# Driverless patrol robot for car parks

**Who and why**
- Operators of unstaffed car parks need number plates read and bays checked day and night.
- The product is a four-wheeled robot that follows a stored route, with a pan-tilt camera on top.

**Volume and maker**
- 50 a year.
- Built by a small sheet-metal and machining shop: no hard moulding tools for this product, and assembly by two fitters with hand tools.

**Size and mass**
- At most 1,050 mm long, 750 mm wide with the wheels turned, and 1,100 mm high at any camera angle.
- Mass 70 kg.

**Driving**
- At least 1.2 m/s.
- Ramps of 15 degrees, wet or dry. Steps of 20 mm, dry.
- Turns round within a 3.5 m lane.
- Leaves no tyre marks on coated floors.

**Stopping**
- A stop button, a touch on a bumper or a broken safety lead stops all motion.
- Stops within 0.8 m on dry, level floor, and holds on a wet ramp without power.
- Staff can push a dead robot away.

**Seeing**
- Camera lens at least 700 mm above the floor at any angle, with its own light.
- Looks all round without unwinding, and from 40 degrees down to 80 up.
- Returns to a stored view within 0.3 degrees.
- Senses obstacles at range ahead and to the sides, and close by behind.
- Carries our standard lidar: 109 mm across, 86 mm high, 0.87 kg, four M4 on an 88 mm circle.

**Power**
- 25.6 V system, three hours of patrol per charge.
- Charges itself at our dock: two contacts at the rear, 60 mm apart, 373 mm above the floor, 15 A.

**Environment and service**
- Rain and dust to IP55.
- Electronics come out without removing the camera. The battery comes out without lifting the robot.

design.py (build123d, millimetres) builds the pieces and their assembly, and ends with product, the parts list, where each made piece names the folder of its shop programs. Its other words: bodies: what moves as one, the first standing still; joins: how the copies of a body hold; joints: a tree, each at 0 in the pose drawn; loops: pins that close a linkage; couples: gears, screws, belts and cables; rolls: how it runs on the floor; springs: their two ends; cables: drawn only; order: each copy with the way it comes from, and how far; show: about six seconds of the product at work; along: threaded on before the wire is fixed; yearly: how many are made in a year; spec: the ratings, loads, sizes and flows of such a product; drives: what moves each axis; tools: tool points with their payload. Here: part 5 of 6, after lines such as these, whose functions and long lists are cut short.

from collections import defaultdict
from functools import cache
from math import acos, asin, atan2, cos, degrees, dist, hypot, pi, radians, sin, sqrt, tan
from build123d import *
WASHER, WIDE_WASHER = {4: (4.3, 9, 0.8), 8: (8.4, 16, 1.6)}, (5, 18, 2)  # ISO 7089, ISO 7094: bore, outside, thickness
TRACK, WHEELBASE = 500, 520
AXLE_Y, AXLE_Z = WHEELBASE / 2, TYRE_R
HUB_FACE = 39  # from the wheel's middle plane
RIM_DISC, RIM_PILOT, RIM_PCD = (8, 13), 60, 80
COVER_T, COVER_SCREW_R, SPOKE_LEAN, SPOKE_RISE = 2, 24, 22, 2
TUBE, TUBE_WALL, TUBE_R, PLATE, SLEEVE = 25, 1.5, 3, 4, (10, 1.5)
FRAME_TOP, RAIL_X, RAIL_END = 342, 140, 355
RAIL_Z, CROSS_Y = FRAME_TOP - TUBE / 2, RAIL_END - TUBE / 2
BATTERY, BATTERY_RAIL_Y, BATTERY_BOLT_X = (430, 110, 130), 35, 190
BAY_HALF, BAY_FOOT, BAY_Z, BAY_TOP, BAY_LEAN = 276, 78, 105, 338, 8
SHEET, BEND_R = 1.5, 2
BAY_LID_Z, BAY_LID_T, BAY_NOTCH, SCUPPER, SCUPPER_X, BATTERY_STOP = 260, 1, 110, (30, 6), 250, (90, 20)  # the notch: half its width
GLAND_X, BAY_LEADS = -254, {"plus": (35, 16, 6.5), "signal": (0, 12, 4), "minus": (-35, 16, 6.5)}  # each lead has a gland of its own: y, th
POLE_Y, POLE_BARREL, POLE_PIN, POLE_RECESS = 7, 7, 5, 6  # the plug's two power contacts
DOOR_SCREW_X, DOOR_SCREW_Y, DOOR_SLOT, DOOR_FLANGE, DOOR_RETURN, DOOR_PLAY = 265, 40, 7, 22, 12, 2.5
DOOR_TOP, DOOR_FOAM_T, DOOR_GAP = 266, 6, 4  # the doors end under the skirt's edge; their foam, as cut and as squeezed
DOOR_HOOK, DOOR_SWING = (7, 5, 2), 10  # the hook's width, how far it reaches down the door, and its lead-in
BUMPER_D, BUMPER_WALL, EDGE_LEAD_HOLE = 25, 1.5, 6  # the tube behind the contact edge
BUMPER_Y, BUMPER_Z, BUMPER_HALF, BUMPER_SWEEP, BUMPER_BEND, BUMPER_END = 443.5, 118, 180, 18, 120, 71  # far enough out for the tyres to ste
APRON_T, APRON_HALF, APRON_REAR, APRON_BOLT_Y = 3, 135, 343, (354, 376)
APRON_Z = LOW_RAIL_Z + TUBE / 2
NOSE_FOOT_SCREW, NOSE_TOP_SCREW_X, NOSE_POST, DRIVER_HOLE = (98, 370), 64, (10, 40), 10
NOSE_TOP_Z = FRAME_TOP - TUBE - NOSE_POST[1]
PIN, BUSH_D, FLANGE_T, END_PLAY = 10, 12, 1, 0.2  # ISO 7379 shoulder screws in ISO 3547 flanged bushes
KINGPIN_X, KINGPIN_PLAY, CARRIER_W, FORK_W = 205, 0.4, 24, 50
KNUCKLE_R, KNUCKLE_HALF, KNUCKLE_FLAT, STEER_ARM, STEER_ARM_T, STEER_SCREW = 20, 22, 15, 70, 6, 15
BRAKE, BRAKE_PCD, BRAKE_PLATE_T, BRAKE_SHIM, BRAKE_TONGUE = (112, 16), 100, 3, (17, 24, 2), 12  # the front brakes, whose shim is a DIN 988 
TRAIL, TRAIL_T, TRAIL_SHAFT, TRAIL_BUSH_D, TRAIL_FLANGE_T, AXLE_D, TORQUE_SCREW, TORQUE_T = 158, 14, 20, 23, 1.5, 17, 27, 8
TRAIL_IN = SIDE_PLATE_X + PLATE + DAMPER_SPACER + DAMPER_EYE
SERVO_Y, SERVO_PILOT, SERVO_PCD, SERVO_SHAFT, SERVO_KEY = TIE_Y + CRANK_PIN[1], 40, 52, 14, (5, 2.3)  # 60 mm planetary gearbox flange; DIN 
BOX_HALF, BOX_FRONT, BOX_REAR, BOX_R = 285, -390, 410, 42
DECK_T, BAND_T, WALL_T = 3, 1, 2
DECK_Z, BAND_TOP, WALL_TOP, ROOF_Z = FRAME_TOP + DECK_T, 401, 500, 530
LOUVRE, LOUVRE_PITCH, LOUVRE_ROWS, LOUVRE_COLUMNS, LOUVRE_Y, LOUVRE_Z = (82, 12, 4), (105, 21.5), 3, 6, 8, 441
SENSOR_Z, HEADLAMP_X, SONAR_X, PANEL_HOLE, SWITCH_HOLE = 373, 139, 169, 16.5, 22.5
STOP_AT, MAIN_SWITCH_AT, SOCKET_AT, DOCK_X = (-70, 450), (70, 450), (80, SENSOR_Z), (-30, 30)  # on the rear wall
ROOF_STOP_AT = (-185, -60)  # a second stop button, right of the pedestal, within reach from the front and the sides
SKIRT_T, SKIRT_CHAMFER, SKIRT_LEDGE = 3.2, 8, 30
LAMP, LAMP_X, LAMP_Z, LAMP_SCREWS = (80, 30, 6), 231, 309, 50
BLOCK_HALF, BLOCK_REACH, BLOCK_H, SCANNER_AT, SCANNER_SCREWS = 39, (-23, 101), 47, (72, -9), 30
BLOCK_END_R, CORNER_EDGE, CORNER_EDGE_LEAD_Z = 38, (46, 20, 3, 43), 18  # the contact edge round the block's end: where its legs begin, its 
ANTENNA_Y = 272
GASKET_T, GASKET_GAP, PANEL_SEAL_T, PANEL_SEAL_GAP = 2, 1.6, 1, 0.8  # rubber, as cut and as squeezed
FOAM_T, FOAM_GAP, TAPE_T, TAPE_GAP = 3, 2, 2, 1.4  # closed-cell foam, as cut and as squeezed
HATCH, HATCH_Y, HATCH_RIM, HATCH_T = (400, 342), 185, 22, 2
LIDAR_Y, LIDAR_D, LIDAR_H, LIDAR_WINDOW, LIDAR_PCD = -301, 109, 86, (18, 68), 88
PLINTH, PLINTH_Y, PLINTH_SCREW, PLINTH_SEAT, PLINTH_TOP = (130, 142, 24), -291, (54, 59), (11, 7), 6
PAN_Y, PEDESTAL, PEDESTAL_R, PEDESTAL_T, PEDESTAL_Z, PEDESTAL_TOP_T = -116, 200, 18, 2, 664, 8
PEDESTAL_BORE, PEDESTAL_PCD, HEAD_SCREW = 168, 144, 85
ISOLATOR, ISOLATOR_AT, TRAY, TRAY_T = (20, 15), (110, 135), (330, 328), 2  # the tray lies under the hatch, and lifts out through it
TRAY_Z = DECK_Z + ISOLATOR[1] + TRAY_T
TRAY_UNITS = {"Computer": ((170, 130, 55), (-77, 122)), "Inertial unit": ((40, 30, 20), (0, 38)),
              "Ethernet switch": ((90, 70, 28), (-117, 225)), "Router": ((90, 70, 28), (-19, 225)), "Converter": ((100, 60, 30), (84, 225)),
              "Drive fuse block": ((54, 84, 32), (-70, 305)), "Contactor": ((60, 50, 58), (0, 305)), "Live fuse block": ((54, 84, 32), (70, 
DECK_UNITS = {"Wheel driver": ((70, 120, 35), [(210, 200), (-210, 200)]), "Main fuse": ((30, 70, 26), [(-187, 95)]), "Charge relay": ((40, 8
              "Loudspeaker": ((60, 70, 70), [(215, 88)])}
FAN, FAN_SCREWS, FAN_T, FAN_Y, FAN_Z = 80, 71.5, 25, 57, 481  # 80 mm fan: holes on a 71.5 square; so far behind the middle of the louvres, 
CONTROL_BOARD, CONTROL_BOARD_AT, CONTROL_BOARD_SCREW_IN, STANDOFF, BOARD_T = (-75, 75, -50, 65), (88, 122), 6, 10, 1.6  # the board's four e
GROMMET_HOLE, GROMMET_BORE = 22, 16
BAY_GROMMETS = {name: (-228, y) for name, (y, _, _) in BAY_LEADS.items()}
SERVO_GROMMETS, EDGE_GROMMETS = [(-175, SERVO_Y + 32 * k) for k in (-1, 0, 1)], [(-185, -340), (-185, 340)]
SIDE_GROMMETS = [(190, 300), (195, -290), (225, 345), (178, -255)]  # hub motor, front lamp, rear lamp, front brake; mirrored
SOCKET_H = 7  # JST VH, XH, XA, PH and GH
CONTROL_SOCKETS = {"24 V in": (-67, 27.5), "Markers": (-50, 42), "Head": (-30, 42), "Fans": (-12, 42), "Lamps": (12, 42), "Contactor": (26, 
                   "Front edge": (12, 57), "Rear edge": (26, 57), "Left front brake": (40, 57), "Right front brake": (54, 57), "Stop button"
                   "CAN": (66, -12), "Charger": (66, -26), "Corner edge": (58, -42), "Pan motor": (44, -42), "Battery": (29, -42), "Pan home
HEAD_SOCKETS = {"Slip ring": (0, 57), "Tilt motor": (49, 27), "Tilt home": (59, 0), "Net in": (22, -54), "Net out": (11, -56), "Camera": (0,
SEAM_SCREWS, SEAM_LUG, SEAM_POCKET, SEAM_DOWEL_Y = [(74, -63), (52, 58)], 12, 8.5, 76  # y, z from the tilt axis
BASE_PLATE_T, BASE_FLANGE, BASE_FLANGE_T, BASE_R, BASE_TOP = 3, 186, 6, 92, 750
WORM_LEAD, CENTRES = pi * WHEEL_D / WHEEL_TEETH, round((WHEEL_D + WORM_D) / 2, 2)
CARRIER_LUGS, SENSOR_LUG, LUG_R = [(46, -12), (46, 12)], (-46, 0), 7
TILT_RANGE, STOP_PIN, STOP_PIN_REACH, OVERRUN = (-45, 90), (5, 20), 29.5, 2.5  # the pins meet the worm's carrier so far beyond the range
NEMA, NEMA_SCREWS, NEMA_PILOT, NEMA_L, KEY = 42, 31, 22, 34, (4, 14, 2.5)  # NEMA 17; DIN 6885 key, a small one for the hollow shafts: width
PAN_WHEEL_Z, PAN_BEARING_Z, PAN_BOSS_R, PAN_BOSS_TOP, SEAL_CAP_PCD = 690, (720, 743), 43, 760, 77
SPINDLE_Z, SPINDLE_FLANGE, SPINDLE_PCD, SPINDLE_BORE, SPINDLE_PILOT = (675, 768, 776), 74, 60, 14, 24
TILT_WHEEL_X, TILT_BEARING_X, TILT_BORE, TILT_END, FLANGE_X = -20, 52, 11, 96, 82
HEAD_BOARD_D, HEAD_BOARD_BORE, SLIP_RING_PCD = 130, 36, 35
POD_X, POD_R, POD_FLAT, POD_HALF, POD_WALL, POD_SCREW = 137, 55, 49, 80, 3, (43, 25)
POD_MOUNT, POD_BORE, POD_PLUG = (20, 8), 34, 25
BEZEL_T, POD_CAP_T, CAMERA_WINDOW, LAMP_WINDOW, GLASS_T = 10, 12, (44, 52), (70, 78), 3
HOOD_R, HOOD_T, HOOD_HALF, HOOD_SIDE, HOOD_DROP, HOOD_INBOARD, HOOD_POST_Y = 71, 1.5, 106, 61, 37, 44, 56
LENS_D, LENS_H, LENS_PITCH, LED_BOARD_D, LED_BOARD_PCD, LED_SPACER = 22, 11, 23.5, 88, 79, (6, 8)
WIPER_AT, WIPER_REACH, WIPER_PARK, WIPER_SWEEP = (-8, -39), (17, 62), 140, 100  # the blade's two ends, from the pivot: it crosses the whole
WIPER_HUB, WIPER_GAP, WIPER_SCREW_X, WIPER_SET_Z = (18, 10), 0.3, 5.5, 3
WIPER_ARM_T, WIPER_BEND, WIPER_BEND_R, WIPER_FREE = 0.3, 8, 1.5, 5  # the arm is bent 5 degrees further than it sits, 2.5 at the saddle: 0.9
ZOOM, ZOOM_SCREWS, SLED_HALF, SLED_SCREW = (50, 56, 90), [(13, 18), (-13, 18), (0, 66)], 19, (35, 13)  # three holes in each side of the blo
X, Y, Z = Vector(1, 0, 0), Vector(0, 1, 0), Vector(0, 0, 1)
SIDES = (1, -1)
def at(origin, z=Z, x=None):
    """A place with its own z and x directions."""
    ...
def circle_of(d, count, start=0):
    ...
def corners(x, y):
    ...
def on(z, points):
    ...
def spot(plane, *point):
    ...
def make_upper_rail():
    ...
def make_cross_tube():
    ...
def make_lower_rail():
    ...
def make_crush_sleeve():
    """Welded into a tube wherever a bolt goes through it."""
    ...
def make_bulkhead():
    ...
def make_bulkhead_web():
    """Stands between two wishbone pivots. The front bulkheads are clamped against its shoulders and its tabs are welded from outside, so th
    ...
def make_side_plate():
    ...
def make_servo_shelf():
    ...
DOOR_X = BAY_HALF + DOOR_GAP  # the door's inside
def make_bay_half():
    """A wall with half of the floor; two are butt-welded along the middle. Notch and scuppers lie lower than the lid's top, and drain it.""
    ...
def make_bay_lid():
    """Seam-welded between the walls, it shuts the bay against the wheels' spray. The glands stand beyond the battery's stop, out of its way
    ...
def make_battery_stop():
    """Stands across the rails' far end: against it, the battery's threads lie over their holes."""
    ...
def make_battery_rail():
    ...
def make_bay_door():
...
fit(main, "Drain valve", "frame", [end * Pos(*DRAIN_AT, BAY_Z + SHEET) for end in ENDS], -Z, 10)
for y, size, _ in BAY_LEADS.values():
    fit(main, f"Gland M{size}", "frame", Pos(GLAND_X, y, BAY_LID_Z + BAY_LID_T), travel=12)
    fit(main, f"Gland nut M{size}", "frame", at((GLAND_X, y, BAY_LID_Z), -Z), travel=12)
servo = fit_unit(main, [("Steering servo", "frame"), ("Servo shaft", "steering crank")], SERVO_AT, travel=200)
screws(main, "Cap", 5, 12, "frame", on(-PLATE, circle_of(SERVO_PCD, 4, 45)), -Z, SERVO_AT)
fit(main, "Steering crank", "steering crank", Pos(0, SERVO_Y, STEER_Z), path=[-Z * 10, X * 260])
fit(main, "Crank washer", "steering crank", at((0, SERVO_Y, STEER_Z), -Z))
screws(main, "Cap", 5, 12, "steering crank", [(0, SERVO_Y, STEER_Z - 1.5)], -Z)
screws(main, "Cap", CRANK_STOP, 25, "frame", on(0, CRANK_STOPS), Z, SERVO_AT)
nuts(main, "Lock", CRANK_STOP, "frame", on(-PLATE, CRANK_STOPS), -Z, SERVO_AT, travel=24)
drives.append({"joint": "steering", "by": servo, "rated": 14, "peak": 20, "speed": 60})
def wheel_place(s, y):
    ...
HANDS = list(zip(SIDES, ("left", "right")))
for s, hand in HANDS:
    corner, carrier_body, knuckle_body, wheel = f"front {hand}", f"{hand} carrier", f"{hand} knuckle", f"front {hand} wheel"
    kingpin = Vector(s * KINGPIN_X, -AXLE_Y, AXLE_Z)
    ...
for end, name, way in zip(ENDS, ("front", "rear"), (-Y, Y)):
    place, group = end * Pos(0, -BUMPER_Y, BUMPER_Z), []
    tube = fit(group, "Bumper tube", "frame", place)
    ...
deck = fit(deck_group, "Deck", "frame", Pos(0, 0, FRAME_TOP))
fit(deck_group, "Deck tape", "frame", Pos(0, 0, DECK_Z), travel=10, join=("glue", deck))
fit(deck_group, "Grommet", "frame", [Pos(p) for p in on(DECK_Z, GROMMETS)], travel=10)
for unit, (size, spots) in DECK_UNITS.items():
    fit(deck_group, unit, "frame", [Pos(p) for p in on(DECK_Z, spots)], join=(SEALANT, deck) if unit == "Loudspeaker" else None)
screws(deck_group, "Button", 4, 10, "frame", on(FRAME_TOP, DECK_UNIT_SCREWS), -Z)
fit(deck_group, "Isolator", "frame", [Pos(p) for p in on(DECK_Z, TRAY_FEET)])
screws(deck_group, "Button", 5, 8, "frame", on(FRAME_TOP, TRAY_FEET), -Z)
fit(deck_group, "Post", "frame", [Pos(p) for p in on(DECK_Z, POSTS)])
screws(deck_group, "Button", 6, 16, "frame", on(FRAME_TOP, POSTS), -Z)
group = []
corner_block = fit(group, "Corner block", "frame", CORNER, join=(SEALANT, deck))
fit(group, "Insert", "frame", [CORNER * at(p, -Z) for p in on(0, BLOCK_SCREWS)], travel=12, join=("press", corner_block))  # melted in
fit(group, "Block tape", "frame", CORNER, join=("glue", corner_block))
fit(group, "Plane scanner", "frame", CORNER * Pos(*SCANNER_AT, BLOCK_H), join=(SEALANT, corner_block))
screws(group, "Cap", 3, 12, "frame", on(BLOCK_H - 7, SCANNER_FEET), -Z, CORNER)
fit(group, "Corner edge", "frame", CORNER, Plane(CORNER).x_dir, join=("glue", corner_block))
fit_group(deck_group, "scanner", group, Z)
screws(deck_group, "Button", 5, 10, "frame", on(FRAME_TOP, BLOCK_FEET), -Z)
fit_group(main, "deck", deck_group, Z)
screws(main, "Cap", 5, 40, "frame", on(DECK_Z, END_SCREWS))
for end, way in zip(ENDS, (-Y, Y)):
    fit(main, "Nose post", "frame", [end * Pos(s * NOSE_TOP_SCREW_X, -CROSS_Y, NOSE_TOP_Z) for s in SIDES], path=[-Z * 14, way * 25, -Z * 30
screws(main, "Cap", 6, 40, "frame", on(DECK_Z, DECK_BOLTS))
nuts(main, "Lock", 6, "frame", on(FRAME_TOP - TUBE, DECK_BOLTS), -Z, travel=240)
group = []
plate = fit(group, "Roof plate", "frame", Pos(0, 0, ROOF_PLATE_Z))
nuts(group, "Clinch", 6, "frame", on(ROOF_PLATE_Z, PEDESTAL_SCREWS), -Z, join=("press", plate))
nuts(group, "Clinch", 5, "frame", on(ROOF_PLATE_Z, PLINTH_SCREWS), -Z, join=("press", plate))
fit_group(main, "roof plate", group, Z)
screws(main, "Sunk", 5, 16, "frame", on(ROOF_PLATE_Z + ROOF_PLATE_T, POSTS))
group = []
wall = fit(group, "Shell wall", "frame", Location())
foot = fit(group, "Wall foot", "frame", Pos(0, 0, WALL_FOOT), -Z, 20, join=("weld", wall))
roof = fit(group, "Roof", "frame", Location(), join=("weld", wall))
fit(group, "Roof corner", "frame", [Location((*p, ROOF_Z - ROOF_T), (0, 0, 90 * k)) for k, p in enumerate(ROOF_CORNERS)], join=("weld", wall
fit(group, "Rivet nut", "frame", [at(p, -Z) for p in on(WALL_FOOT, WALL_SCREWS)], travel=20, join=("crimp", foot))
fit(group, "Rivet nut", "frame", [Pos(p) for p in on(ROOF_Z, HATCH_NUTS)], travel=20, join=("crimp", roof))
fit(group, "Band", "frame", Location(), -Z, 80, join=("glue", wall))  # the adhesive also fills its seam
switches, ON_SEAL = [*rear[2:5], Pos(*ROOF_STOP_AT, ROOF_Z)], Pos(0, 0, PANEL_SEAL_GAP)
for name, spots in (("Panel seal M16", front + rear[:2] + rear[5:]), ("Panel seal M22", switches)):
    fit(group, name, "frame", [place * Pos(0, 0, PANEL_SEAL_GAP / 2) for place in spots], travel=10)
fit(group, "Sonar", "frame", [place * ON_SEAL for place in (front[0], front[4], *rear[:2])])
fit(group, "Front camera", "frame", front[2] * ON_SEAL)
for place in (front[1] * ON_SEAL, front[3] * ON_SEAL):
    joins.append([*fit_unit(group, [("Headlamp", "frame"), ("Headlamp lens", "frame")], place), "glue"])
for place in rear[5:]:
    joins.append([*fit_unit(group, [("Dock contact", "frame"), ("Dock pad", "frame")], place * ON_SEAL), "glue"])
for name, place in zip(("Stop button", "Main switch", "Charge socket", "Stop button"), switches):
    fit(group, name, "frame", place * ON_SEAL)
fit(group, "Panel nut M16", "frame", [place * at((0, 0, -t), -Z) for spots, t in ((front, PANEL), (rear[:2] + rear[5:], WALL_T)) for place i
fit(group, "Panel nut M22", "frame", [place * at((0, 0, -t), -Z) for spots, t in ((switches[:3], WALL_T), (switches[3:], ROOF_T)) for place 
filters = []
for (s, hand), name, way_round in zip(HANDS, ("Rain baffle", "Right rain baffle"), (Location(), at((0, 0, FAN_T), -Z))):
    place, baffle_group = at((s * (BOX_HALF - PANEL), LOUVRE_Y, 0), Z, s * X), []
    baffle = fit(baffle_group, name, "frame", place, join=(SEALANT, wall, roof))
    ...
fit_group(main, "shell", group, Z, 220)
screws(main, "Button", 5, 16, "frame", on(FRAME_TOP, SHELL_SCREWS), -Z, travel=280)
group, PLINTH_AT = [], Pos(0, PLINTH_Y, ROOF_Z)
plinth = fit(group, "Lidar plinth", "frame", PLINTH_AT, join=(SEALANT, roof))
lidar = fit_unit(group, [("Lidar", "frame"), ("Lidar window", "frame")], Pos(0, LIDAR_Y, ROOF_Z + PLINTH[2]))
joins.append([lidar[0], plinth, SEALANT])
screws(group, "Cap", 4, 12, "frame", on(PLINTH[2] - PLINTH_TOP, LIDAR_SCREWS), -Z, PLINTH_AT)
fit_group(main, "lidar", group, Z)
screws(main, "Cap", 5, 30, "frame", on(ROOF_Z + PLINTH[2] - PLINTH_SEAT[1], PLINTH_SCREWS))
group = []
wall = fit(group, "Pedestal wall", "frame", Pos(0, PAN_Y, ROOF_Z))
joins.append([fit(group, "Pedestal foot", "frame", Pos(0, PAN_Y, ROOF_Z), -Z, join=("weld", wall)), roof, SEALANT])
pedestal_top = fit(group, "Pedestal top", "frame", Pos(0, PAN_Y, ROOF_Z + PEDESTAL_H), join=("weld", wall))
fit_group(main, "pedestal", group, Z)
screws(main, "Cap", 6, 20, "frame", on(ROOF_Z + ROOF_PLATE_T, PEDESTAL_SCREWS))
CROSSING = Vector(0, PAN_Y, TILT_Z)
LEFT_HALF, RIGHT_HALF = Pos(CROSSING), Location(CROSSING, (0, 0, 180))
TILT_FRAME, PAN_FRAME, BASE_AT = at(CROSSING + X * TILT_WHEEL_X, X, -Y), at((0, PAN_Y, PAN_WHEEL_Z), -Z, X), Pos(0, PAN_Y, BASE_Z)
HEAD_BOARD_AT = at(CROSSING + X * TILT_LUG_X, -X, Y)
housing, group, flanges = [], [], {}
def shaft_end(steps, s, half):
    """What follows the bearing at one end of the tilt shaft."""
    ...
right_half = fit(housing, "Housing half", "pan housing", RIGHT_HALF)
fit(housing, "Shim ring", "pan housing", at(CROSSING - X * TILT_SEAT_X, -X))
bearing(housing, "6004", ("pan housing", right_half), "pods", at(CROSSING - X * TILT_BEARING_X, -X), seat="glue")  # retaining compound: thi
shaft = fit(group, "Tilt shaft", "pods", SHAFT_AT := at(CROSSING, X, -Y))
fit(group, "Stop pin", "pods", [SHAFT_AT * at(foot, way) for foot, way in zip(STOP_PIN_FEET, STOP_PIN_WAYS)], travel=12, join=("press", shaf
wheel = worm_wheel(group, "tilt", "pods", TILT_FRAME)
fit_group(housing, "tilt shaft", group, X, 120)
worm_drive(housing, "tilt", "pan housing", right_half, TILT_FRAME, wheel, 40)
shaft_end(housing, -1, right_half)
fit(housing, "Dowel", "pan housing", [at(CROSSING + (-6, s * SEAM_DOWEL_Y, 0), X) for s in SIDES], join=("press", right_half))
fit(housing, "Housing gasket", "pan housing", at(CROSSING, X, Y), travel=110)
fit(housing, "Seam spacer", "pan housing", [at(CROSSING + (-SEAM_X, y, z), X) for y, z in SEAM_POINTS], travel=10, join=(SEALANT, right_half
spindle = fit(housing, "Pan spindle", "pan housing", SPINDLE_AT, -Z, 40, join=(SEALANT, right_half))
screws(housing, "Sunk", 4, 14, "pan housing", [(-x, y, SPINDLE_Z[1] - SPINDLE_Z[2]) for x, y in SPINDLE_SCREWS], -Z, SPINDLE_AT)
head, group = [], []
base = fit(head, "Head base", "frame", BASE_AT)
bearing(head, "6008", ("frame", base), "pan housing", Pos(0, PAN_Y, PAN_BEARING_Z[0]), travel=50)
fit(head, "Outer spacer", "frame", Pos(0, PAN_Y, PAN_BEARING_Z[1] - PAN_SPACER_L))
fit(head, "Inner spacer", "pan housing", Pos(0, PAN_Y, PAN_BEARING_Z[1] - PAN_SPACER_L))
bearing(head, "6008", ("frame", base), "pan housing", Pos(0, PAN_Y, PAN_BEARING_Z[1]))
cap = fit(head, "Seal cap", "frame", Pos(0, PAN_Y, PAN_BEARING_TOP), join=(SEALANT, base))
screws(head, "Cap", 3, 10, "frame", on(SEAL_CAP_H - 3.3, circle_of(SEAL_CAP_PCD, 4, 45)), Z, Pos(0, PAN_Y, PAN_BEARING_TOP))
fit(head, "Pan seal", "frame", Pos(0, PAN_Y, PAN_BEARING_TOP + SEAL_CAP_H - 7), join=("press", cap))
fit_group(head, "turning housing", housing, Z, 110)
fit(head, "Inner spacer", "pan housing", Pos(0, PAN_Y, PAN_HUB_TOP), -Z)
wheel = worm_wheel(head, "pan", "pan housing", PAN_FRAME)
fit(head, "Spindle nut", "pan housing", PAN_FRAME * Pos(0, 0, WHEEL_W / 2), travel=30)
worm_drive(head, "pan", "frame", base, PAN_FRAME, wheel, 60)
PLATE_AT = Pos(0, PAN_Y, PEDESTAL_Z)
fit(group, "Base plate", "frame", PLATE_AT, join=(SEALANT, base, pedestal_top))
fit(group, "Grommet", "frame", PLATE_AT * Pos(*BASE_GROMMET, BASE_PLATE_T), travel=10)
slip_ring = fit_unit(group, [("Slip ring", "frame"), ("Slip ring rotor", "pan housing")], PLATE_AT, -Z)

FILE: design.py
fit(group, "Slip ring coupling", "pan housing", Pos(0, PAN_Y, SPINDLE_Z[0]), travel=20, join=("press", slip_ring[1], spindle))
screws(group, "Cap", 3, 6, "frame", on(-2.5, circle_of(SLIP_RING_PCD, 3)), -Z, PLATE_AT)
fit_group(head, "base plate", group, -Z, 40)
screws(head, "Sunk", 3, 8, "frame", on(0, BASE_PLATE_SCREWS), -Z, PLATE_AT)
# The left half goes on last, and comes off first. While it stands 80 mm open, the leads of slip ring, tilt drive and pods are plugged into its board.
group = []
left_half = fit(group, "Housing half", "pan housing", LEFT_HALF, join=(SEALANT, spindle))
fit(group, "Head board", "pan housing", HEAD_BOARD_AT)
screws(group, "Cap", 4, 10, "pan housing", on(BOARD_T, [*CARRIER_LUGS, SENSOR_LUG]), Z, HEAD_BOARD_AT)
fit_group(head, "left housing half", group, X, 120)
for frame in (LEFT_HALF, RIGHT_HALF):
    screws(head, "Cap", 4, 22, "pan housing", [(SEAM_LUG, y, z) for y, z in SEAM_POINTS if y < 0], X, frame)
fit(head, "Wave washer", "pan housing", at(CROSSING + X * TILT_SEAT_X, X))
bearing(head, "6004", ("pan housing", left_half), "pods", at(CROSSING + X * TILT_BEARING_X, X), travel=50, seat=None)  # it floats on the wave washer, which takes the play out of both
shaft_end(head, 1, left_half)
fit_group(main, "head", head, Z, 80)
screws(main, "Sunk", 5, 16, "frame", on(BASE_FLANGE_T, corners(HEAD_SCREW, HEAD_SCREW)), Z, BASE_AT)
hinge("pan", "frame", "pan housing", CROSSING, Z)  # endless, by the slip ring
hinge("tilt", "pan housing", "pods", CROSSING, -X, list(TILT_RANGE))

POD_END = POD_HALF + GASKET_GAP
LAMP_FACE, CAMERA_FACE = (at(CROSSING + (s * POD_X, -POD_END, 0), -Y) for s in SIDES)
lamp, camera = [], []


def pod_lid_set(steps, name, face):
    """A bezel or cap. Its gasket and the four rings in that are stuck on while it lies on the bench, and stay with it."""
    lid = fit(steps, name, "pods", face)
    fit(steps, "Lid spacer", "pods", [face * at(p, -Z) for p in on(0, POD_SCREWS)], travel=10, join=("glue", lid))
    fit(steps, "Pod gasket", "pods", face * Pos(0, 0, -GASKET_GAP / 2), -Plane(face).z_dir, join=("glue", lid))
    return lid


bezel = pod_lid_set(lamp, "Lamp bezel", LAMP_FACE)
fit(lamp, "Lamp window", "pods", LAMP_FACE * Pos(0, 0, BEZEL_T - GLASS_T - 1), join=("glue", bezel))
fit(lamp, "Board spacer", "pods", [LAMP_FACE * at(p, -Z) for p in on(0, LED_SCREWS)])
LED_BOARD_AT, group = LAMP_FACE * Pos(0, 0, -LED_SPACER[1]), []
spreader = fit(group, "Heat spreader", "pods", LED_BOARD_AT * Pos(0, 0, -DECK_T))
board = fit(group, "LED board", "pods", LED_BOARD_AT, join=("glue", spreader))
fit(group, "Lens", "pods", [LED_BOARD_AT * Pos(p) for p in on(BOARD_T, LENSES)], join=("glue", board))
fit_group(lamp, "LED module", group, Y, 40)
screws(lamp, "Cap", 3, 14, "pods", on(-DECK_T, LED_SCREWS), -Z, LED_BOARD_AT)

bezel = pod_lid_set(camera, "Camera bezel", CAMERA_FACE)
fit(camera, "Camera window", "pods", CAMERA_FACE * Pos(0, 0, BEZEL_T - GLASS_T), join=("glue", bezel))
WIPER_PIVOT, group = CAMERA_FACE * Location(WIPER_AT, WIPER_PARK), []
wiper_motor = fit_unit(camera, [("Wiper motor", "pods"), ("Wiper shaft", "wiper")], WIPER_PIVOT, Y)
fit(group, "Zoom block", "pods", CAMERA_FACE)
for place in (CAMERA_FACE * end for end in ENDS):
    fit(group, "Camera sled", "pods", place, Plane(place).x_dir, 20)
    screws(group, "Button", 3, 6, "pods", [(ZOOM[0] / 2 + SHEET, up, -back) for up, back in ZOOM_SCREWS], X, place)
fit_group(camera, "zoom block", group, Y, 110)
screws(camera, "Cap", 3, 6, "pods", on(-SHEET, corners(*SLED_SCREW)), -Z, CAMERA_FACE)
WIPER_SEAT, group = WIPER_PIVOT * Pos(0, 0, BEZEL_T + WIPER_GAP), []
fit(group, "Wiper hub", "wiper", WIPER_SEAT)
fit(group, "Wiper arm", "wiper", WIPER_SEAT, travel=10)
screws(group, "Button", 3, 6, "wiper", on(WIPER_HUB[1] + WIPER_ARM_T, WIPER_SCREWS), Z, WIPER_SEAT)
fit_unit(group, [("Wiper blade", "wiper"), ("Blade holder", "wiper")], WIPER_SEAT, Y, 10)
screws(group, "Button", 3, 4, "wiper", [(BLADE_MIDDLE, 0, SADDLE_TOP + WIPER_ARM_T)], Z, WIPER_SEAT)
fit_group(camera, "wiper", group, -Y, 20)
screws(camera, "Set", 3, 6, "wiper", [(0, 7, WIPER_SET_Z)], Y, WIPER_SEAT)
hinge("wiper", "pods", "wiper", WIPER_PIVOT.position, Y, [0, WIPER_SWEEP])
drives.append({"joint": "wiper", "by": wiper_motor, "rated": 0.1, "peak": 0.2, "speed": 180})

for s, name, front_end, face in ((1, "lamp", lamp, LAMP_FACE), (-1, "camera", camera, CAMERA_FACE)):
    place, back, group = at(CROSSING + s * X * POD_X, -s * Y, s * X), at(CROSSING + (s * POD_X, POD_END, 0), Y, -X), []
    tube = fit(main, "Pod tube", "pods", place, s * X, join=(SEALANT, flanges[s]))
    screws(main, "Cap", 4, 10, "pods", [(POD_WALL + 1 - POD_FLAT, y, z) for z, y in corners(*POD_MOUNT)], X, place)
    fit(main, "Pod plug", "pods", [place * at((POD_FLAT, 0, k * POD_MOUNT[0]), X) for k in SIDES], join=("press", tube))
    fit_group(main, name + " front", front_end, -Y, 120)
    screws(main, "Cap", 3, 16, "pods", on(BEZEL_T - 3.2, POD_SCREWS), Z, face)
    cap = pod_lid_set(group, "Pod cap", back)
    fit(group, "Desiccant", "pods", back * Pos(0, 0, POD_CAP_T - POD_WALL), -Y, join=("glue", cap))
    fit_group(main, name + " cap", group, Y, 40)
    screws(main, "Cap", 3, 16, "pods", on(POD_CAP_T - 3.2, POD_SCREWS), Z, back)
    fit(main, "Hood post", "pods", [place * at((0, POD_R - 0.5, k * HOOD_POST_Y), Y) for k in SIDES])
    fit(main, "Sun hood", "pods", place, Z, 120)
    screws(main, "Button", 4, 22, "pods", [(0, HOOD_R, k * HOOD_POST_Y) for k in SIDES], Y, place)

# ---------------------------------------------------------------- wheels
# All four are braked. Nose down on a wet slope of 15 degrees (friction 0.5), the front brakes hold 171 N and the rear tyres 115 N, against 204 N.
for s, hand in HANDS:
    for y, wheel in ((-AXLE_Y, f"front {hand} wheel"), (AXLE_Y, f"rear {hand} wheel")):
        place, group, arm = wheel_place(s, y), [], f"{hand} trailing arm"
        if y < 0:
            rim = fit(group, "Front rim", wheel, place)
        else:
            motor = [copy_of("Hub motor stator", arm, at(place.position, s * X, Y)), rim := copy_of("Hub motor rotor", wheel, place)]
            put(group, motor)
        tyre = fit(group, "Tyre", wheel, place, travel=100, join=("press", rim))  # its air presses the beads onto the rim
        fit_group(main, wheel, group, s * X, 150)
        if y < 0:
            screws(main, "Cap", 6, 16, wheel, on(RIM_DISC[1], RIM_SCREWS), Z, place)
        else:
            seat = at((s * TRAIL_IN, y, AXLE_Z), -s * X, Y)
            fit(main, "Torque plate", arm, seat, travel=30)
            screws(main, "Cap", 6, 20, arm, [(TORQUE_SCREW, 0, TORQUE_T)], Z, seat)
            fit(main, "Axle nut", arm, seat * Pos(0, 0, TORQUE_T), travel=22)
            hinge(wheel, arm, wheel, place.position, X)
            drives.append({"joint": wheel, "by": motor, "rated": 18, "peak": 25, "speed": 612, "brake": True})  # 1.5 m/s; a slope of 15 degrees asks 14 N m, and rolling 1
        fit(main, "Wheel cover", wheel, place * Pos(0, 0, HUB_FACE))
        screws(main, "Button", 4, 10, wheel, on(HUB_FACE + COVER_T, COVER_SCREWS), Z, place)
        wheels.append([wheel, tyre])

# ---------------------------------------------------------------- what is serviced goes into the finished robot, and comes out the same way
for name, way in (("Front skirt", -Y), ("Skirt", Y)):
    group = []
    fit(group, name, "frame", Location())
    for place in [place for place in LAMP_PLACES if place.position.dot(way) > 0]:
        joins.append([*fit_unit(group, [("Corner lamp", "frame"), ("Corner lamp lens", "frame")], place), "glue"])
        fit(group, "Washer M4", "frame", [place * at((s * LAMP_SCREWS / 2, 0, -SKIRT_T), -Z) for s in SIDES], travel=10)
        screws(group, "Button", 4, 8, "frame", [(s * LAMP_SCREWS / 2, 0, -SKIRT_T - WASHER[4][2]) for s in SIDES], -Z, place)
    fit_group(main, name.lower(), group, path=[-Z * SKIRT_T, way * 420])
    for x, y in [point for point in SKIRT_SCREWS if Vector(point).dot(way) > 0]:
        group = []
        screw = fit(group, "Skirt screw", "frame", at((x, y, FRAME_TOP - SKIRT_T), -Z))
        fit(group, "Skirt spacer", "frame", at((x, y, FRAME_TOP), -Z), Z, SKIRT_SCREW_L)
        fit_group(main, screw.lower(), group, -Z, 24)
for end, name, way in zip(ENDS, ("front", "rear"), (-Y, Y)):
    group, feet = [], [(s * NOSE_FOOT_SCREW[0], -NOSE_FOOT_SCREW[1]) for s in SIDES]
    nose = fit(group, "Nose cover", "frame", end)
    nuts(group, "Clinch", 5, "frame", on(APRON_Z + APRON_T + SHEET, feet), Z, end, join=("press", nose))
    fit_group(main, name + " cover", group, path=[way * 24, Z * 2, way * 140])
    screws(main, "Button", 5, 10, "frame", on(APRON_Z, feet) + [(s * NOSE_TOP_SCREW_X, -CROSS_Y, NOSE_TOP_Z - SHEET) for s in SIDES], -Z, end)
BATTERY_AT = Pos(0, 0, BAY_Z + SHEET + PLATE)
battery = fit(main, "Battery", "frame", BATTERY_AT, X, 540)
screws(main, "Button", 6, 16, "frame", on(BAY_Z, corners(BATTERY_BOLT_X, BATTERY_RAIL_Y)), -Z)
pack_plug, *poles = [copy_of("Battery plug", "frame", BATTERY_AT), *[copy_of("Plug contact", "frame", BATTERY_AT * Pos(0, s * POLE_Y)) for s in SIDES]]
put(main, [pack_plug, *poles], -X, 80)
joins.extend([pack_plug, other, "press"] for other in (battery, *poles))
for end, name, way in zip(ENDS, ("left", "right"), (X, -X)):
    group = []
    door = fit(group, "Bay door", "frame", end)
    fit(group, "Door gasket", "frame", end * at((BAY_HALF + DOOR_GAP - DOOR_FOAM_T, 0, 0), X), -way, join=("glue", door))
    hooks = {"at": rounded(way * (DOOR_X + SHEET) + Z * (DOOR_TOP + DOOR_HOOK[2] - DOOR_HOOK[1])), "axis": rounded(way.cross(Z)), "angle": DOOR_SWING}
    fit_group(main, name + " door", group, path=[-Z * (DOOR_HOOK[1] + 0.5), way * 80], turn=hooks)
    screws(main, "Button", 4, 8, "frame", [(DOOR_SCREW_X, s * DOOR_SCREW_Y, BAY_Z - SHEET) for s in SIDES], -Z, end)
group = []
tray = fit(group, "Tray", "frame", Pos(0, 0, TRAY_Z))

fit(group, "Standoff", "frame", [Pos(p) for p in on(TRAY_Z - TRAY_T, CONTROL_BOARD_FEET)], -Z, 14, join=("press", tray))
for unit, (size, place) in TRAY_UNITS.items():
    fit(group, unit, "frame", Pos(*place, TRAY_Z))
screws(group, "Button", 4, 8, "frame", on(TRAY_Z - TRAY_T, TRAY_SCREWS), -Z)
CONTROL_BOARD_Z = TRAY_Z - TRAY_T + STANDOFF
fit(group, "Control board", "frame", Pos(*CONTROL_BOARD_AT, CONTROL_BOARD_Z))
screws(group, "Cap", 3, 8, "frame", on(CONTROL_BOARD_Z + BOARD_T, CONTROL_BOARD_FEET))
fit_group(main, "tray", group, Z, 600)
screws(main, "Button", 5, 8, "frame", on(TRAY_Z, TRAY_FEET))
for (s, hand), (place, guard) in zip(HANDS, filters):
    group = []
    fit(group, "Filter cap", "frame", place, join=("snap", guard))
    fit(group, "Filter mat", "frame", place, s * X, 20)
    fit_group(main, f"{hand} filter", group, path=[-s * X * 40, Z * 200])
fit(main, "Hatch gasket", "frame", Pos(0, HATCH_Y, ROOF_Z + FOAM_GAP / 2))
group, HATCH_TOP = [], ROOF_Z + FOAM_GAP + HATCH_T
fit(group, "Hatch cover", "frame", Pos(0, HATCH_Y, HATCH_TOP - HATCH_T))
fit(group, "Panel seal M16", "frame", Pos(0, ANTENNA_Y, HATCH_TOP + PANEL_SEAL_GAP / 2), travel=10)
fit(group, "Antenna", "frame", Pos(0, ANTENNA_Y, HATCH_TOP) * ON_SEAL)
fit(group, "Panel nut M16", "frame", at((0, ANTENNA_Y, HATCH_TOP - HATCH_T), -Z), travel=20)
fit_group(main, "hatch", group, Z, 60)
screws(main, "Button", 5, 12, "frame", on(HATCH_TOP, HATCH_NUTS))
order += main

# ================================================================ cables
def lead(d, *way, finish="black rubber", body="frame"):
    """A cable along a way with rounded corners. A body's name among the points takes those that follow."""
    points = []
    for item in way:
        if isinstance(item, str):
            body = item
        elif not points or (Vector(item) - points[-1][1]).length > 0.01:
            points.append((body, Vector(item)))
    runs = [b - a for (_, a), (_, b) in zip(points, points[1:])]
    wants = [0, *[4 * d * tan(radians(a.get_angle(b)) / 2) for a, b in zip(runs, runs[1:])], 0]
    shares = [min(1, (run.length - 0.5) / max(a + b, 1)) for run, a, b in zip(runs, wants, wants[1:])]
    through = [(*points[0], runs[0])]
    for k in range(1, len(runs)):
        cut, (owner, corner) = wants[k] * min(shares[k - 1:k + 1]), points[k]
        through += [(owner, corner + run.normalized() * cut * s, run) for s, run in ((-1, runs[k - 1]), (1, runs[k]))][cut < 0.1:]
    through.append((*points[-1], runs[-1]))
    return {"d": d, "finish": finish, "through": [[owner, rounded(p), rounded(run.normalized())] for owner, p, run in through]}


def hop(d, height, start, end, *corners_between, **words):
    """Up from one end, across the box at a height, and down to the other. Each end is its way out from the plug."""
    ends = [[Vector(p) for p in (side if isinstance(side, list) else [side])] for side in (start, end)]
    return lead(d, *ends[0], *on(height, [ends[0][-1], *corners_between, ends[1][-1]]), *ends[1][::-1], **words)


def plug(unit, x, copy=0, row=-1):
    """A place on a boxed unit's socket strip. The fuse blocks have their studs there, and their outputs in row 1."""
    size, place = TRAY_UNITS.get(unit) or (DECK_UNITS[unit][0], DECK_UNITS[unit][1][copy])
    return Vector(place[0] + x, place[1] + row * (size[1] / 2 - 9), (TRAY_Z if unit in TRAY_UNITS else DECK_Z) + size[2])


def socket(name, x=0):
    return Vector(CONTROL_SOCKETS[name]) + (x + CONTROL_BOARD_AT[0], CONTROL_BOARD_AT[1], CONTROL_BOARD_Z + BOARD_T + SOCKET_H)


def behind(x, z, y, depth, run):
    """The way out of the back of something that sits in the front or rear wall."""
    inward = Y * (1 if y < 0 else -1)
    return [Vector(x, y, z) + inward * (depth - PANEL_SEAL_GAP + k) for k in (0, run)]


def lamp_lead(place, grommet):
    seat = Plane(place)
    return [seat.origin, spot(seat, 0, 0, -24), Vector(*grommet, 322)]


def head_socket(name, run):
    mouth = spot(Plane(HEAD_BOARD_AT), *HEAD_SOCKETS[name], BOARD_T + SOCKET_H)
    return [mouth, mouth - X * run]


def in_head(*points):
    return [CROSSING + p for p in points]


def battery_lead(name):
    """From the plug, in a loop that lets it come out of the door, and up through its gland."""
    y, size, _ = BAY_LEADS[name]
    start, low, gland = BATTERY_AT.position + (PLUG_X, PLUG_WAYS[name], PLUG_FOOT + POLE_RECESS), BAY_Z + 23, (GLAND_X, y)
    return [start, *on(low, [start, gland]), (*gland, BAY_LID_Z + 37), (*BAY_GROMMETS[name], FRAME_TOP - 16)]


def edge_lead(end, grommet):
    """From the back of a bumper's tube, under its plate and up behind the nose cover."""
    return [(end * Pos(0, y, z)).position for y, z in ((BUMPER_D / 2 - BUMPER_Y, BUMPER_Z), (-320, BUMPER_Z), (-320, 292))] + [Vector(*grommet, 292)]


RED, BLUE, GREY_LEAD = "#a02018 rubber", "#28508c rubber", "#707074 rubber"
LIVE_STUD, SWITCHED_STUD = (plug("Contactor", 14 * s) + Y * 24 for s in SIDES)
MAIN_SWITCH, SLIP_RING_FOOT = behind(*MAIN_SWITCH_AT, BOX_REAR - BAND_T, 40, 0)[0], Vector(0, PAN_Y, PEDESTAL_Z - 42)
LIDAR_FOOT, PAN_GROMMET = Vector(0, LIDAR_Y, ROOF_Z + PLINTH[2]), Vector(*BASE_GROMMET, 0) + Y * PAN_Y
FAN_SIDE, FAN_REAR = BOX_HALF - PANEL + BAFFLE_BACK - FAN_T / 2, LOUVRE_Y + FAN_Y + FAN / 2
LIVE, DRIVE, CHARGER = "Live fuse block", "Drive fuse block", "Charge relay"

# Battery rail, 25.6 V 30 Ah, in single cores of 10 mm2: plus goes by the main fuse (60 A) and the main switch to the live fuse block; minus goes to both blocks' return bars.
#   The pack's management cuts off load and charge by itself; its lead to the control board carries CAN, by which the robot goes home in time, and the charge-enable contact.
#   Charging, 15 A: from the two dock contacts or the hand socket through the charge relay and a fuse of 20 A to the main fuse's battery stud, ahead of the main switch.
#   So the switch leaves everything behind it dead, and the pack still charges. The charger powers the relay, which closes only while the pack enables it.
#   Pads and pins are dead until a charger is on them, and the relay's signal contact then bars driving. Each lead from a fuse block has both poles.
# Drive rail, 25.6 V, 36 A rated and 66 A for a second, from the live block through the contactor, which precharges it, to the drive fuse block:
#   two wheel drivers, 15 A and 30 A peak, fused with 25 A, each with one lead to its hub motor for phases, encoder, brake and release switch; steering servo, 6 A, fused with 10 A.
# Control rail, 25.6 V, 4.8 A, fused with 7.5 A in the live block and 6.3 A on the control board:
#   six lamps (0.6 A) and two fans (0.2 A) on switched outputs; four sonars on analogue inputs; the pan axis' home switch.
# Safe rail, 25.6 V, 3.1 A, from the control rail through the first contacts of both stop buttons and the safety relay: the contactor's coil (0.2 A), four brakes (0.4 A each),
#   the pan stepper (1.3 A a phase) and, fused with 2 A, a way of its own through the slip ring to the tilt stepper (1.3 A a phase) and the wiper.
#   The relay's coil (30 mA) is fed through all three contact edges and the four brakes' release switches, all normally closed. The buttons' second contacts and the relay's open the contactor's return.
#   So a button, a touch on a bumper or on the scanner's corner, a brake that is latched open or a broken lead cuts every drive, and lets the brakes fall; the controller reads where the loop is open.
#   It compares the rail with the contactor's mirror contact, and won't start again after a bridged or welded contact.
# Head rail, 25.6 V, 0.6 A, fused with 2 A, through the slip ring with CAN and Ethernet: the head board switches the lamp (0.25 A, held by its own converter), reads the home switch, and makes 12 V for the zoom block.
# Computer rail, 12 V, 10 A from the converter, whose input is fused with 7.5 A: computer, Ethernet switch, router, lidar, loudspeaker. USB, 5 V: scanner, front camera, inertial unit.
# CAN runs from the computer through steering servo, both wheel drivers and the control board to the head board, with a stub to the battery.
# Every lead from the shell, the lidar and the pedestal ends under the hatch, and is plugged in there once the shell is down; none ties the shell to the deck elsewhere.
cables = [
    hop(6.5, 410, battery_lead("plus"), plug("Main fuse", -5), finish=RED),
    hop(6.5, 480, [plug("Main fuse", 5), plug("Main fuse", 5) + Z * 45, (-170, 170, 416)], [MAIN_SWITCH + X * 5, MAIN_SWITCH + (5, -30, 0), MAIN_SWITCH + (5, -75, 30)], (40, 200), finish=RED),
    hop(6.5, 466, plug(LIVE, 15), [MAIN_SWITCH - X * 5, MAIN_SWITCH + (-5, -16, 0), MAIN_SWITCH + (-5, -56, 16)], finish=RED),
    hop(6.5, 456, plug(LIVE, 0), LIVE_STUD, finish=RED),
    hop(6.5, 456, SWITCHED_STUD, plug(DRIVE, 0), finish=RED),
    hop(6.5, 430, battery_lead("minus"), plug(DRIVE, -15), (-150, 20)),
    hop(4, 423, battery_lead("signal"), socket("Battery"), (-150, 6), (100, 6), finish=GREY_LEAD),
    hop(6.5, 440, plug(DRIVE, 15), plug(LIVE, -15)),
    hop(8, 428, behind(*SOCKET_AT, BOX_REAR - BAND_T, 28, 30), plug(CHARGER, 9, row=1), (-120, 345), finish=RED),
    *[hop(4, 412 + 6 * k, behind(x, SENSOR_Z, BOX_REAR - BAND_T, 24, 20), plug(CHARGER, -5 * k - 4, row=1), (-130, 356), finish=colour) for k, (x, colour) in enumerate(zip(DOCK_X, (RED, "black rubber")))],
    hop(4, 398, plug(CHARGER, 9), plug("Main fuse", -5, row=1), finish=RED),
    hop(4, 425, plug(CHARGER, 0), plug(DRIVE, -8)),
    hop(3, 432, plug(CHARGER, -9), socket("Charger")),
    hop(6, 470, plug(LIVE, 0, row=1), socket("24 V in"), finish=RED),
    hop(6, 424, plug(LIVE, -15, row=1), plug("Converter", -38), finish=RED),
    hop(8, 446, plug(DRIVE, -15, row=1), plug("Wheel driver", -22, 1), finish=RED),
    hop(8, 492, plug(DRIVE, 15, row=1), plug("Wheel driver", 22), finish=RED),
    hop(6, 428, plug(DRIVE, 0, row=1), [(-30, SERVO_Y, 285), (*SERVO_GROMMETS[1], 285)], (-168, 200), (-158, -90), finish=RED),
    hop(4, 446, plug("Computer", -72), [(-30, SERVO_Y - 12, 285), (-60, SERVO_Y - 12, 285), (*SERVO_GROMMETS[0], 285)], (-100, -100), finish=GREY_LEAD),
    hop(4, 404, [(-30, SERVO_Y + 12, 285), (-60, SERVO_Y + 12, 285), (*SERVO_GROMMETS[2], 285)], plug("Wheel driver", 24, 1), finish=GREY_LEAD),
    hop(4, 412, plug("Wheel driver", 16, 1), plug("Wheel driver", -16), (-172, 215), (150, 215), finish=GREY_LEAD),
    hop(4, 420, plug("Wheel driver", -24), socket("CAN"), finish=GREY_LEAD),
    hop(5, 450, socket("Stop button"), behind(*STOP_AT, BOX_REAR - BAND_T, 40, 40)),
    hop(5, 464, socket("Roof button"), (*ROOF_STOP_AT, ROOF_Z + PANEL_SEAL_GAP - 40), (-165, 0)),
    hop(4, 422, socket("Front edge"), edge_lead(ENDS[0], EDGE_GROMMETS[0]), (-154, 10), (-154, -270)),
    hop(4, 434, socket("Rear edge"), edge_lead(ENDS[1], EDGE_GROMMETS[1])),
    hop(4, 444, socket("Contactor"), plug("Contactor", 10)),
    hop(4, 404, socket("Left brake"), plug("Wheel driver", -8)),
    hop(4, 402, socket("Right brake"), plug("Wheel driver", 8, 1), (110, 193), (-176, 193)),
    *[hop(4, height, plug("Converter", x), end, finish=RED) for x, height, end in [
        (-24, 458, plug("Computer", -60)), (-12, 432, plug("Ethernet switch", 32)), (12, 426, plug("Router", -32)), (36, 430, plug("Loudspeaker", -12))]],
    lead(4, plug("Converter", 0), (84, 204, 474), (4, -60, 474), (4, LIDAR_Y, 474), LIDAR_FOOT + X * 4, finish=RED),
    lead(5, plug("Ethernet switch", -32), (-149, 199, 484), (-12, -60, 484), (-4, LIDAR_Y, 484), LIDAR_FOOT - X * 4, finish=BLUE),
    hop(5, 446, plug("Ethernet switch", -16), plug("Computer", -40), finish=BLUE),
    hop(5, 420, plug("Ethernet switch", 16), plug("Router", -16), finish=BLUE),
    hop(5, 486, plug("Router", 24), (0, ANTENNA_Y, HATCH_TOP + PANEL_SEAL_GAP - 16), (5, 50), (-90, 50), (-90, ANTENNA_Y)),  # long enough to lay the cover aside
    hop(3, 436, plug("Inertial unit", 0), plug("Computer", 24)),
    hop(3, 432, plug("Loudspeaker", 12), plug("Computer", 60)),
    hop(4, 444, behind(0, SENSOR_Z, BOX_FRONT, 24, 20), plug("Computer", 0)),
    hop(4, 438, [(CORNER * Pos(x, SCANNER_AT[1], z)).position for x, z in ((SCANNER_AT[0], BLOCK_H), (SCANNER_AT[0], 26), (-48, 26))], plug("Computer", 72), (100, -255), (100, -20)),
    hop(4, 400, [(CORNER * Pos(x, y, CORNER_EDGE_LEAD_Z)).position for x, y in ((SCANNER_AT[0] + 9, SCANNER_AT[1]), (-34, SCANNER_AT[1]), (-50, 16))], socket("Corner edge")),
    # through the pedestal into the head
    lead(4, socket("Head"), *on(492, [socket("Head"), (4, PAN_Y)]), SLIP_RING_FOOT + X * 4),
    lead(5, plug("Ethernet switch", 0), *on(496, [plug("Ethernet switch", 0), (-4, PAN_Y)]), SLIP_RING_FOOT - X * 4, finish=BLUE),
    lead(4, socket("Pan motor"), *on(502, [socket("Pan motor"), (-20, PAN_Y - 20)]), (-20, PAN_Y - 20, 560), PAN_GROMMET + (2, -2, 630), PAN_GROMMET + (2, -2, PAN_WHEEL_Z),
         (-10, PAN_Y - 58, PAN_WHEEL_Z), (CENTRES - NEMA / 2, PAN_Y - 58, PAN_WHEEL_Z)),
    lead(2.5, socket("Pan home"), *on(507, [socket("Pan home"), (-26, PAN_Y - 14)]), (-26, PAN_Y - 14, 560), PAN_GROMMET + (-2, 2, 630), PAN_GROMMET + (-2, 2, 705), (-32, PAN_Y - 18, 705), (-32, PAN_Y - 6, 705)),
    # these four lie in loops behind the tilt shaft, which reach to the opened left half
    lead(4, (2.2, PAN_Y, PEDESTAL_Z + 20), *in_head((2.2, 0, -46), (2.2, 58, -24), (8, 58, 22), (16, 22, 22), (18, 22, -30)), *head_socket("Slip ring", 20.4)[::-1], body="pan housing"),
    lead(4, (-2.2, PAN_Y, PEDESTAL_Z + 20), *in_head((-2.2, 0, -52), (-3, 62, -30), (-3, 64, 24)), *head_socket("Net in", 36)[::-1], finish=BLUE, body="pan housing"),
    lead(4, *in_head((1, -CENTRES, -54), (20, -CENTRES, -54), (12, 26, -36), (10, 28, 14), (14, 64, 12)), *head_socket("Tilt motor", 20.4)[::-1], body="pan housing"),
    lead(2.5, *in_head((TILT_WHEEL_X - 9, 36, 0), (-8, 36, 0), (-8, 32, 54), (20, 62, 28)), *head_socket("Tilt home", 14)[::-1], body="pan housing"),
    # each lead of the pods has a JST GH or PH plug at both ends (7.5 x 4.5 at most), which passes the shaft's bore; it makes a loop in front of the shaft, and goes in at its slot
    lead(4, *head_socket("Net out", 28.4), *in_head((10, -26, 58), (10, -58, 30), (10, -56, 0)), "pods",
         *in_head((10, -2.6, 0), (-107, -2.6, 0), (-107, 46, 0), (-145, 46, 0), (-145, 14.4, 0)), finish=BLUE, body="pan housing"),
    lead(2.5, *head_socket("Camera", 24), *in_head((14, -26, 58), (14, -56, 30), (14, -52, 2)), "pods", *in_head((14, 1.5, 2), (-103, 1.5, 2), (-103, 36, 12), (-130, 36, 12), (-130, 14.4, 12)), body="pan housing"),
    lead(2.5, *head_socket("Wiper", 19), *in_head((19, -58, 28), (19, -52, -2)), "pods",
         *in_head((19, 1.5, -2), (-103, 1.5, -2), (-103, 30, -8), (WIPER_AT[0] - POD_X, 30, WIPER_AT[1]), (WIPER_AT[0] - POD_X, 42 - POD_END, WIPER_AT[1])), body="pan housing"),
    lead(2.5, *head_socket("Lamp", 14), *in_head((24, -56, 36), (24, -52, 0)), "pods",
         *in_head((24, 0, 0), (108, 0, 0), (108, -34, 0), (POD_X + LED_LEAD[0], -56, 0), (POD_X + LED_LEAD[0], LED_SPACER[1] + SOCKET_H - POD_END, 0)), body="pan housing"),
]
for k, (s, hand) in enumerate(HANDS):
    axle, headlamp = Vector(s * (TRACK / 2 + AXLE_END), AXLE_Y, AXLE_Z), behind(s * HEADLAMP_X, SENSOR_Z, BOX_FRONT, 26, 16)
    motor_hole, front_hole, rear_hole, brake_hole = ((s * x, y) for x, y in SIDE_GROMMETS)
    brake_top, brake_socket = Vector(s * (KINGPIN_X + KNUCKLE_HALF + BRAKE_PLATE_T + BRAKE[1] / 2), -AXLE_Y, AXLE_Z + BRAKE[0] / 2), socket(f"{hand.title()} front brake")
    cables += [
        lead(7, f"{hand} trailing arm", axle + s * X * 30, axle - s * X * 34, "frame", (s * 136, 275, 215), (*motor_hole, 280), (*motor_hole, 424), plug("Wheel driver", 0, k) + Z * 44, plug("Wheel driver", 0, k)),
        lead(4, f"{hand} knuckle", brake_top, brake_top + Z * 18, brake_top + (-s * 45, 0, 18), "frame", (s * 125, -AXLE_Y, 218), (s * 125, brake_hole[1], 296), (*brake_hole, 296),
             *on(427, [brake_hole, (s * 160, -225), (s * 160, 10), brake_socket]), brake_socket),
        hop(3, 490, socket("Fans", s), [(s * FAN_SIDE, FAN_REAR, 490), (s * FAN_SIDE, FAN_REAR + 40, 490)]),
        hop(3, 466, socket("Lamps", s), headlamp, (s * 100, 0), (s * 100, -300)),
        hop(3, 434, socket("Markers", s), lamp_lead(LAMP_PLACES[k], front_hole), (s * 175, 10)),
        hop(3, 430, socket("Markers", s), lamp_lead(LAMP_PLACES[k + 2], rear_hole)),
        hop(4, 474, socket(f"Sonar {2 - k}"), behind(s * SONAR_X, SENSOR_Z, BOX_FRONT, 24, 20), (s * 100, -20), (s * 100, -215), (s * SONAR_X, -270)),
        hop(4, 460, socket(f"Sonar {4 - k}"), behind(s * SONAR_X, SENSOR_Z, BOX_REAR - BAND_T, 24, 20)),
    ]

if __name__ == "__main__":
    assembly = Compound(children=[
        *[place * make_bay_half() for place in places["Bay half"]],  # Bay half
        *[place * make_battery_rail() for place in places["Battery rail"]],  # Battery rail
        *[place * make_battery_stop() for place in places["Battery stop"]],  # Battery stop
        *[place * make_bay_lid() for place in places["Bay lid"]],  # Bay lid
        *[place * make_lower_rail() for place in places["Lower rail"]],  # Lower rail
        *[place * make_pivot_shaft() for place in places["Pivot shaft"]],  # Pivot shaft
        *[place * make_servo_shelf() for place in places["Servo shelf"]],  # Servo shelf
        *[place * make_bulkhead() for place in places["Bulkhead"]],  # Bulkhead
        *[place * make_bulkhead_web() for place in places["Bulkhead web"]],  # Bulkhead web
        *[place * make_upper_rail() for place in places["Upper rail"]],  # Upper rail
        *[place * make_cross_tube() for place in places["Cross tube"]],  # Cross tube
        *[place * make_crush_sleeve() for place in places["Crush sleeve"]],  # Crush sleeve
        *[place * make_side_plate() for place in places["Side plate"]],  # Side plate
        *[place * make_steering_crank() for place in places["Steering crank"]],  # Steering crank
        *[place * make_wishbone() for place in places["Wishbone"]],  # Wishbone
        *[place * make_knuckle() for place in places["Knuckle"]],  # Knuckle
        *[place * make_steering_arm() for place in places["Steering arm"]],  # Steering arm
        *[place * make_brake_plate() for place in places["Brake plate"]],  # Brake plate
        *[place * make_kingpin_carrier() for place in places["Kingpin carrier"]],  # Kingpin carrier
        *[place * make_tie_rod() for place in places["Tie rod"]],  # Tie rod
        *[place * make_damper_spacer() for place in places["Damper spacer"]],  # Damper spacer
        *[place * make_damper_sleeve() for place in places["Damper sleeve"]],  # Damper sleeve
        *[place * make_front_hub() for place in places["Front hub"]],  # Front hub
        *[place * make_hub_spacer() for place in places["Hub spacer"]],  # Hub spacer
        *[place * make_trailing_arm() for place in places["Trailing arm"]],  # Trailing arm
        *[place * make_bumper_tube() for place in places["Bumper tube"]],  # Bumper tube
        *[place * make_bumper_plate() for place in places["Bumper plate"]],  # Bumper plate
        *[place * make_nose_cover() for place in places["Nose cover"]],  # Nose cover
        *[place * make_bay_door() for place in places["Bay door"]],  # Bay door
        *[place * make_door_gasket() for place in places["Door gasket"]],  # Door gasket
        *[place * make_deck() for place in places["Deck"]],  # Deck
        *[place * make_post() for place in places["Post"]],  # Post
        *[place * make_corner_block() for place in places["Corner block"]],  # Corner block
        *[place * make_skirt() for place in places["Skirt"]],  # Skirt
        *[place * make_front_skirt() for place in places["Front skirt"]],  # Front skirt
        *[place * make_tray() for place in places["Tray"]],  # Tray
        *[place * make_control_board() for place in places["Control board"]],  # Control board
        *[place * make_roof_plate() for place in places["Roof plate"]],  # Roof plate
        *[place * make_shell_wall() for place in places["Shell wall"]],  # Shell wall
        *[place * make_wall_foot() for place in places["Wall foot"]],  # Wall foot
        *[place * make_band() for place in places["Band"]],  # Band
        *[place * make_rain_baffle() for place in places["Rain baffle"]],  # Rain baffle
        *[place * make_right_rain_baffle() for place in places["Right rain baffle"]],  # Right rain baffle
        *[place * make_baffle_dam() for place in places["Baffle dam"]],  # Baffle dam
        *[place * make_roof() for place in places["Roof"]],  # Roof
        *[place * make_roof_corner() for place in places["Roof corner"]],  # Roof corner
        *[place * make_hatch_gasket() for place in places["Hatch gasket"]],  # Hatch gasket
        *[place * make_hatch_cover() for place in places["Hatch cover"]],  # Hatch cover
        *[place * make_lidar_plinth() for place in places["Lidar plinth"]],  # Lidar plinth
        *[place * make_pedestal_wall() for place in places["Pedestal wall"]],  # Pedestal wall
        *[place * make_pedestal_foot() for place in places["Pedestal foot"]],  # Pedestal foot
        *[place * make_pedestal_top() for place in places["Pedestal top"]],  # Pedestal top
        *[place * make_housing_half() for place in places["Housing half"]],  # Housing half
        *[place * make_tilt_shaft() for place in places["Tilt shaft"]],  # Tilt shaft
        *[place * make_worm_wheel() for place in places["Worm wheel"]],  # Worm wheel
        *[place * make_worm_carrier() for place in places["Worm carrier"]],  # Worm carrier
        *[place * make_bearing_keeper() for place in places["Bearing keeper"]],  # Bearing keeper
        *[place * make_worm() for place in places["Worm"]],  # Worm
        *[place * make_housing_gasket() for place in places["Housing gasket"]],  # Housing gasket
        *[place * make_head_board() for place in places["Head board"]],  # Head board
        *[place * make_pod_flange() for place in places["Pod flange"]],  # Pod flange
        *[place * make_pan_spindle() for place in places["Pan spindle"]],  # Pan spindle
        *[place * make_head_base() for place in places["Head base"]],  # Head base
        *[place * make_outer_spacer() for place in places["Outer spacer"]],  # Outer spacer
        *[place * make_inner_spacer() for place in places["Inner spacer"]],  # Inner spacer
        *[place * make_seal_cap() for place in places["Seal cap"]],  # Seal cap
        *[place * make_base_plate() for place in places["Base plate"]],  # Base plate
        *[place * make_lamp_bezel() for place in places["Lamp bezel"]],  # Lamp bezel
        *[place * make_heat_spreader() for place in places["Heat spreader"]],  # Heat spreader
        *[place * make_led_board() for place in places["LED board"]],  # LED board
        *[place * make_camera_bezel() for place in places["Camera bezel"]],  # Camera bezel
        *[place * make_camera_sled() for place in places["Camera sled"]],  # Camera sled
        *[place * make_wiper_hub() for place in places["Wiper hub"]],  # Wiper hub
        *[place * make_wiper_arm() for place in places["Wiper arm"]],  # Wiper arm
        *[place * make_pod_tube() for place in places["Pod tube"]],  # Pod tube
        *[place * make_pod_gasket() for place in places["Pod gasket"]],  # Pod gasket
        *[place * make_pod_cap() for place in places["Pod cap"]],  # Pod cap
        *[place * make_hood_post() for place in places["Hood post"]],  # Hood post
        *[place * make_sun_hood() for place in places["Sun hood"]],  # Sun hood
        *[place * make_wheel_cover() for place in places["Wheel cover"]],  # Wheel cover
        *[place * make_torque_plate() for place in places["Torque plate"]],  # Torque plate
        *[place * make_steering_servo() for place in places["Steering servo"]],  # Steering servo
        *[place * make_servo_shaft() for place in places["Servo shaft"]],  # Servo shaft
        *[place * make_washer(5.3, 20, 1.5) for place in places["Crank washer"]],  # Crank washer
        *[place * make_bush(PIN, BUSH_D, 10, 18, FLANGE_T) for place in places["Pivot bush"]],  # Pivot bush
        *[place * make_rod_end() for place in places["Rod end"]],  # Rod end
        *[place * make_rod_end_ball() for place in places["Rod end ball"]],  # Rod end ball
        *[place * make_damper_spring() for place in places["Damper spring"]],  # Damper spring
        *[place * make_damper_body() for place in places["Damper body"]],  # Damper body
        *[place * make_damper_rod() for place in places["Damper rod"]],  # Damper rod
        *[place * make_damper_spring() for place in places["Rear damper spring"]],  # Rear damper spring
        *[place * make_damper_body() for place in places["Rear damper body"]],  # Rear damper body
        *[place * make_damper_rod() for place in places["Rear damper rod"]],  # Rear damper rod
        *[place * make_washer(*WASHER[8]) for place in places["Washer M8"]],  # Washer M8
        *[place * make_bearing_ring("6203", outer=True) for place in places["Bearing 6203 outer"]],  # Bearing 6203 outer
        *[place * make_bearing_ring("6203", outer=False) for place in places["Bearing 6203 inner"]],  # Bearing 6203 inner
        *[place * make_lock_nut(16) for place in places["Axle nut"]],  # Axle nut
        *[place * make_front_brake() for place in places["Front brake"]],  # Front brake
        *[place * make_front_brake_disc() for place in places["Front brake disc"]],  # Front brake disc
        *[place * make_washer(*BRAKE_SHIM) for place in places["Brake shim"]],  # Brake shim
        *[place * make_bush(TRAIL_SHAFT, TRAIL_BUSH_D, 16.5, 30, TRAIL_FLANGE_T) for place in places["Arm bush"]],  # Arm bush
        *[place * make_washer(10.5, 30, 2.5) for place in places["Arm washer"]],  # Arm washer
        *[place * make_tube_plug() for place in places["Tube plug"]],  # Tube plug
        *[place * make_contact_edge() for place in places["Contact edge"]],  # Contact edge
        *[place * make_battery() for place in places["Battery"]],  # Battery
        *[place * make_battery_plug() for place in places["Battery plug"]],  # Battery plug
        *[place * make_plug_contact() for place in places["Plug contact"]],  # Plug contact
        *[place * make_drain_valve() for place in places["Drain valve"]],  # Drain valve
        *[place * make_gland(12) for place in places["Gland M12"]],  # Gland M12
        *[place * make_gland(16) for place in places["Gland M16"]],  # Gland M16
        *[place * make_gland_nut(12) for place in places["Gland nut M12"]],  # Gland nut M12
        *[place * make_gland_nut(16) for place in places["Gland nut M16"]],  # Gland nut M16
        *[place * make_deck_tape() for place in places["Deck tape"]],  # Deck tape
        *[place * make_grommet(GROMMET_HOLE, GROMMET_BORE, DECK_T) for place in places["Grommet"]],  # Grommet
        *[place * make_unit("Wheel driver") for place in places["Wheel driver"]],  # Wheel driver
        *[place * make_unit("Contactor") for place in places["Contactor"]],  # Contactor
        *[place * make_unit("Charge relay") for place in places["Charge relay"]],  # Charge relay
        *[place * make_unit("Main fuse") for place in places["Main fuse"]],  # Main fuse
        *[place * make_unit("Loudspeaker") for place in places["Loudspeaker"]],  # Loudspeaker
        *[place * make_fan() for place in places["Fan"]],  # Fan
        *[place * make_fan_wheel() for place in places["Fan wheel"]],  # Fan wheel
        *[place * make_fan_guard() for place in places["Fan guard"]],  # Fan guard
        *[place * make_filter_cap() for place in places["Filter cap"]],  # Filter cap
        *[place * make_filter_mat() for place in places["Filter mat"]],  # Filter mat
        *[place * make_isolator() for place in places["Isolator"]],  # Isolator
        *[place * make_tube(5, 6, -8, 0) for place in places["Insert"]],  # Insert
        *[place * make_block_tape() for place in places["Block tape"]],  # Block tape
        *[place * make_plane_scanner() for place in places["Plane scanner"]],  # Plane scanner
        *[place * make_corner_edge() for place in places["Corner edge"]],  # Corner edge
        *[place * make_corner_lamp() for place in places["Corner lamp"]],  # Corner lamp
        *[place * make_corner_lamp_lens() for place in places["Corner lamp lens"]],  # Corner lamp lens
        *[place * make_washer(*WASHER[4]) for place in places["Washer M4"]],  # Washer M4
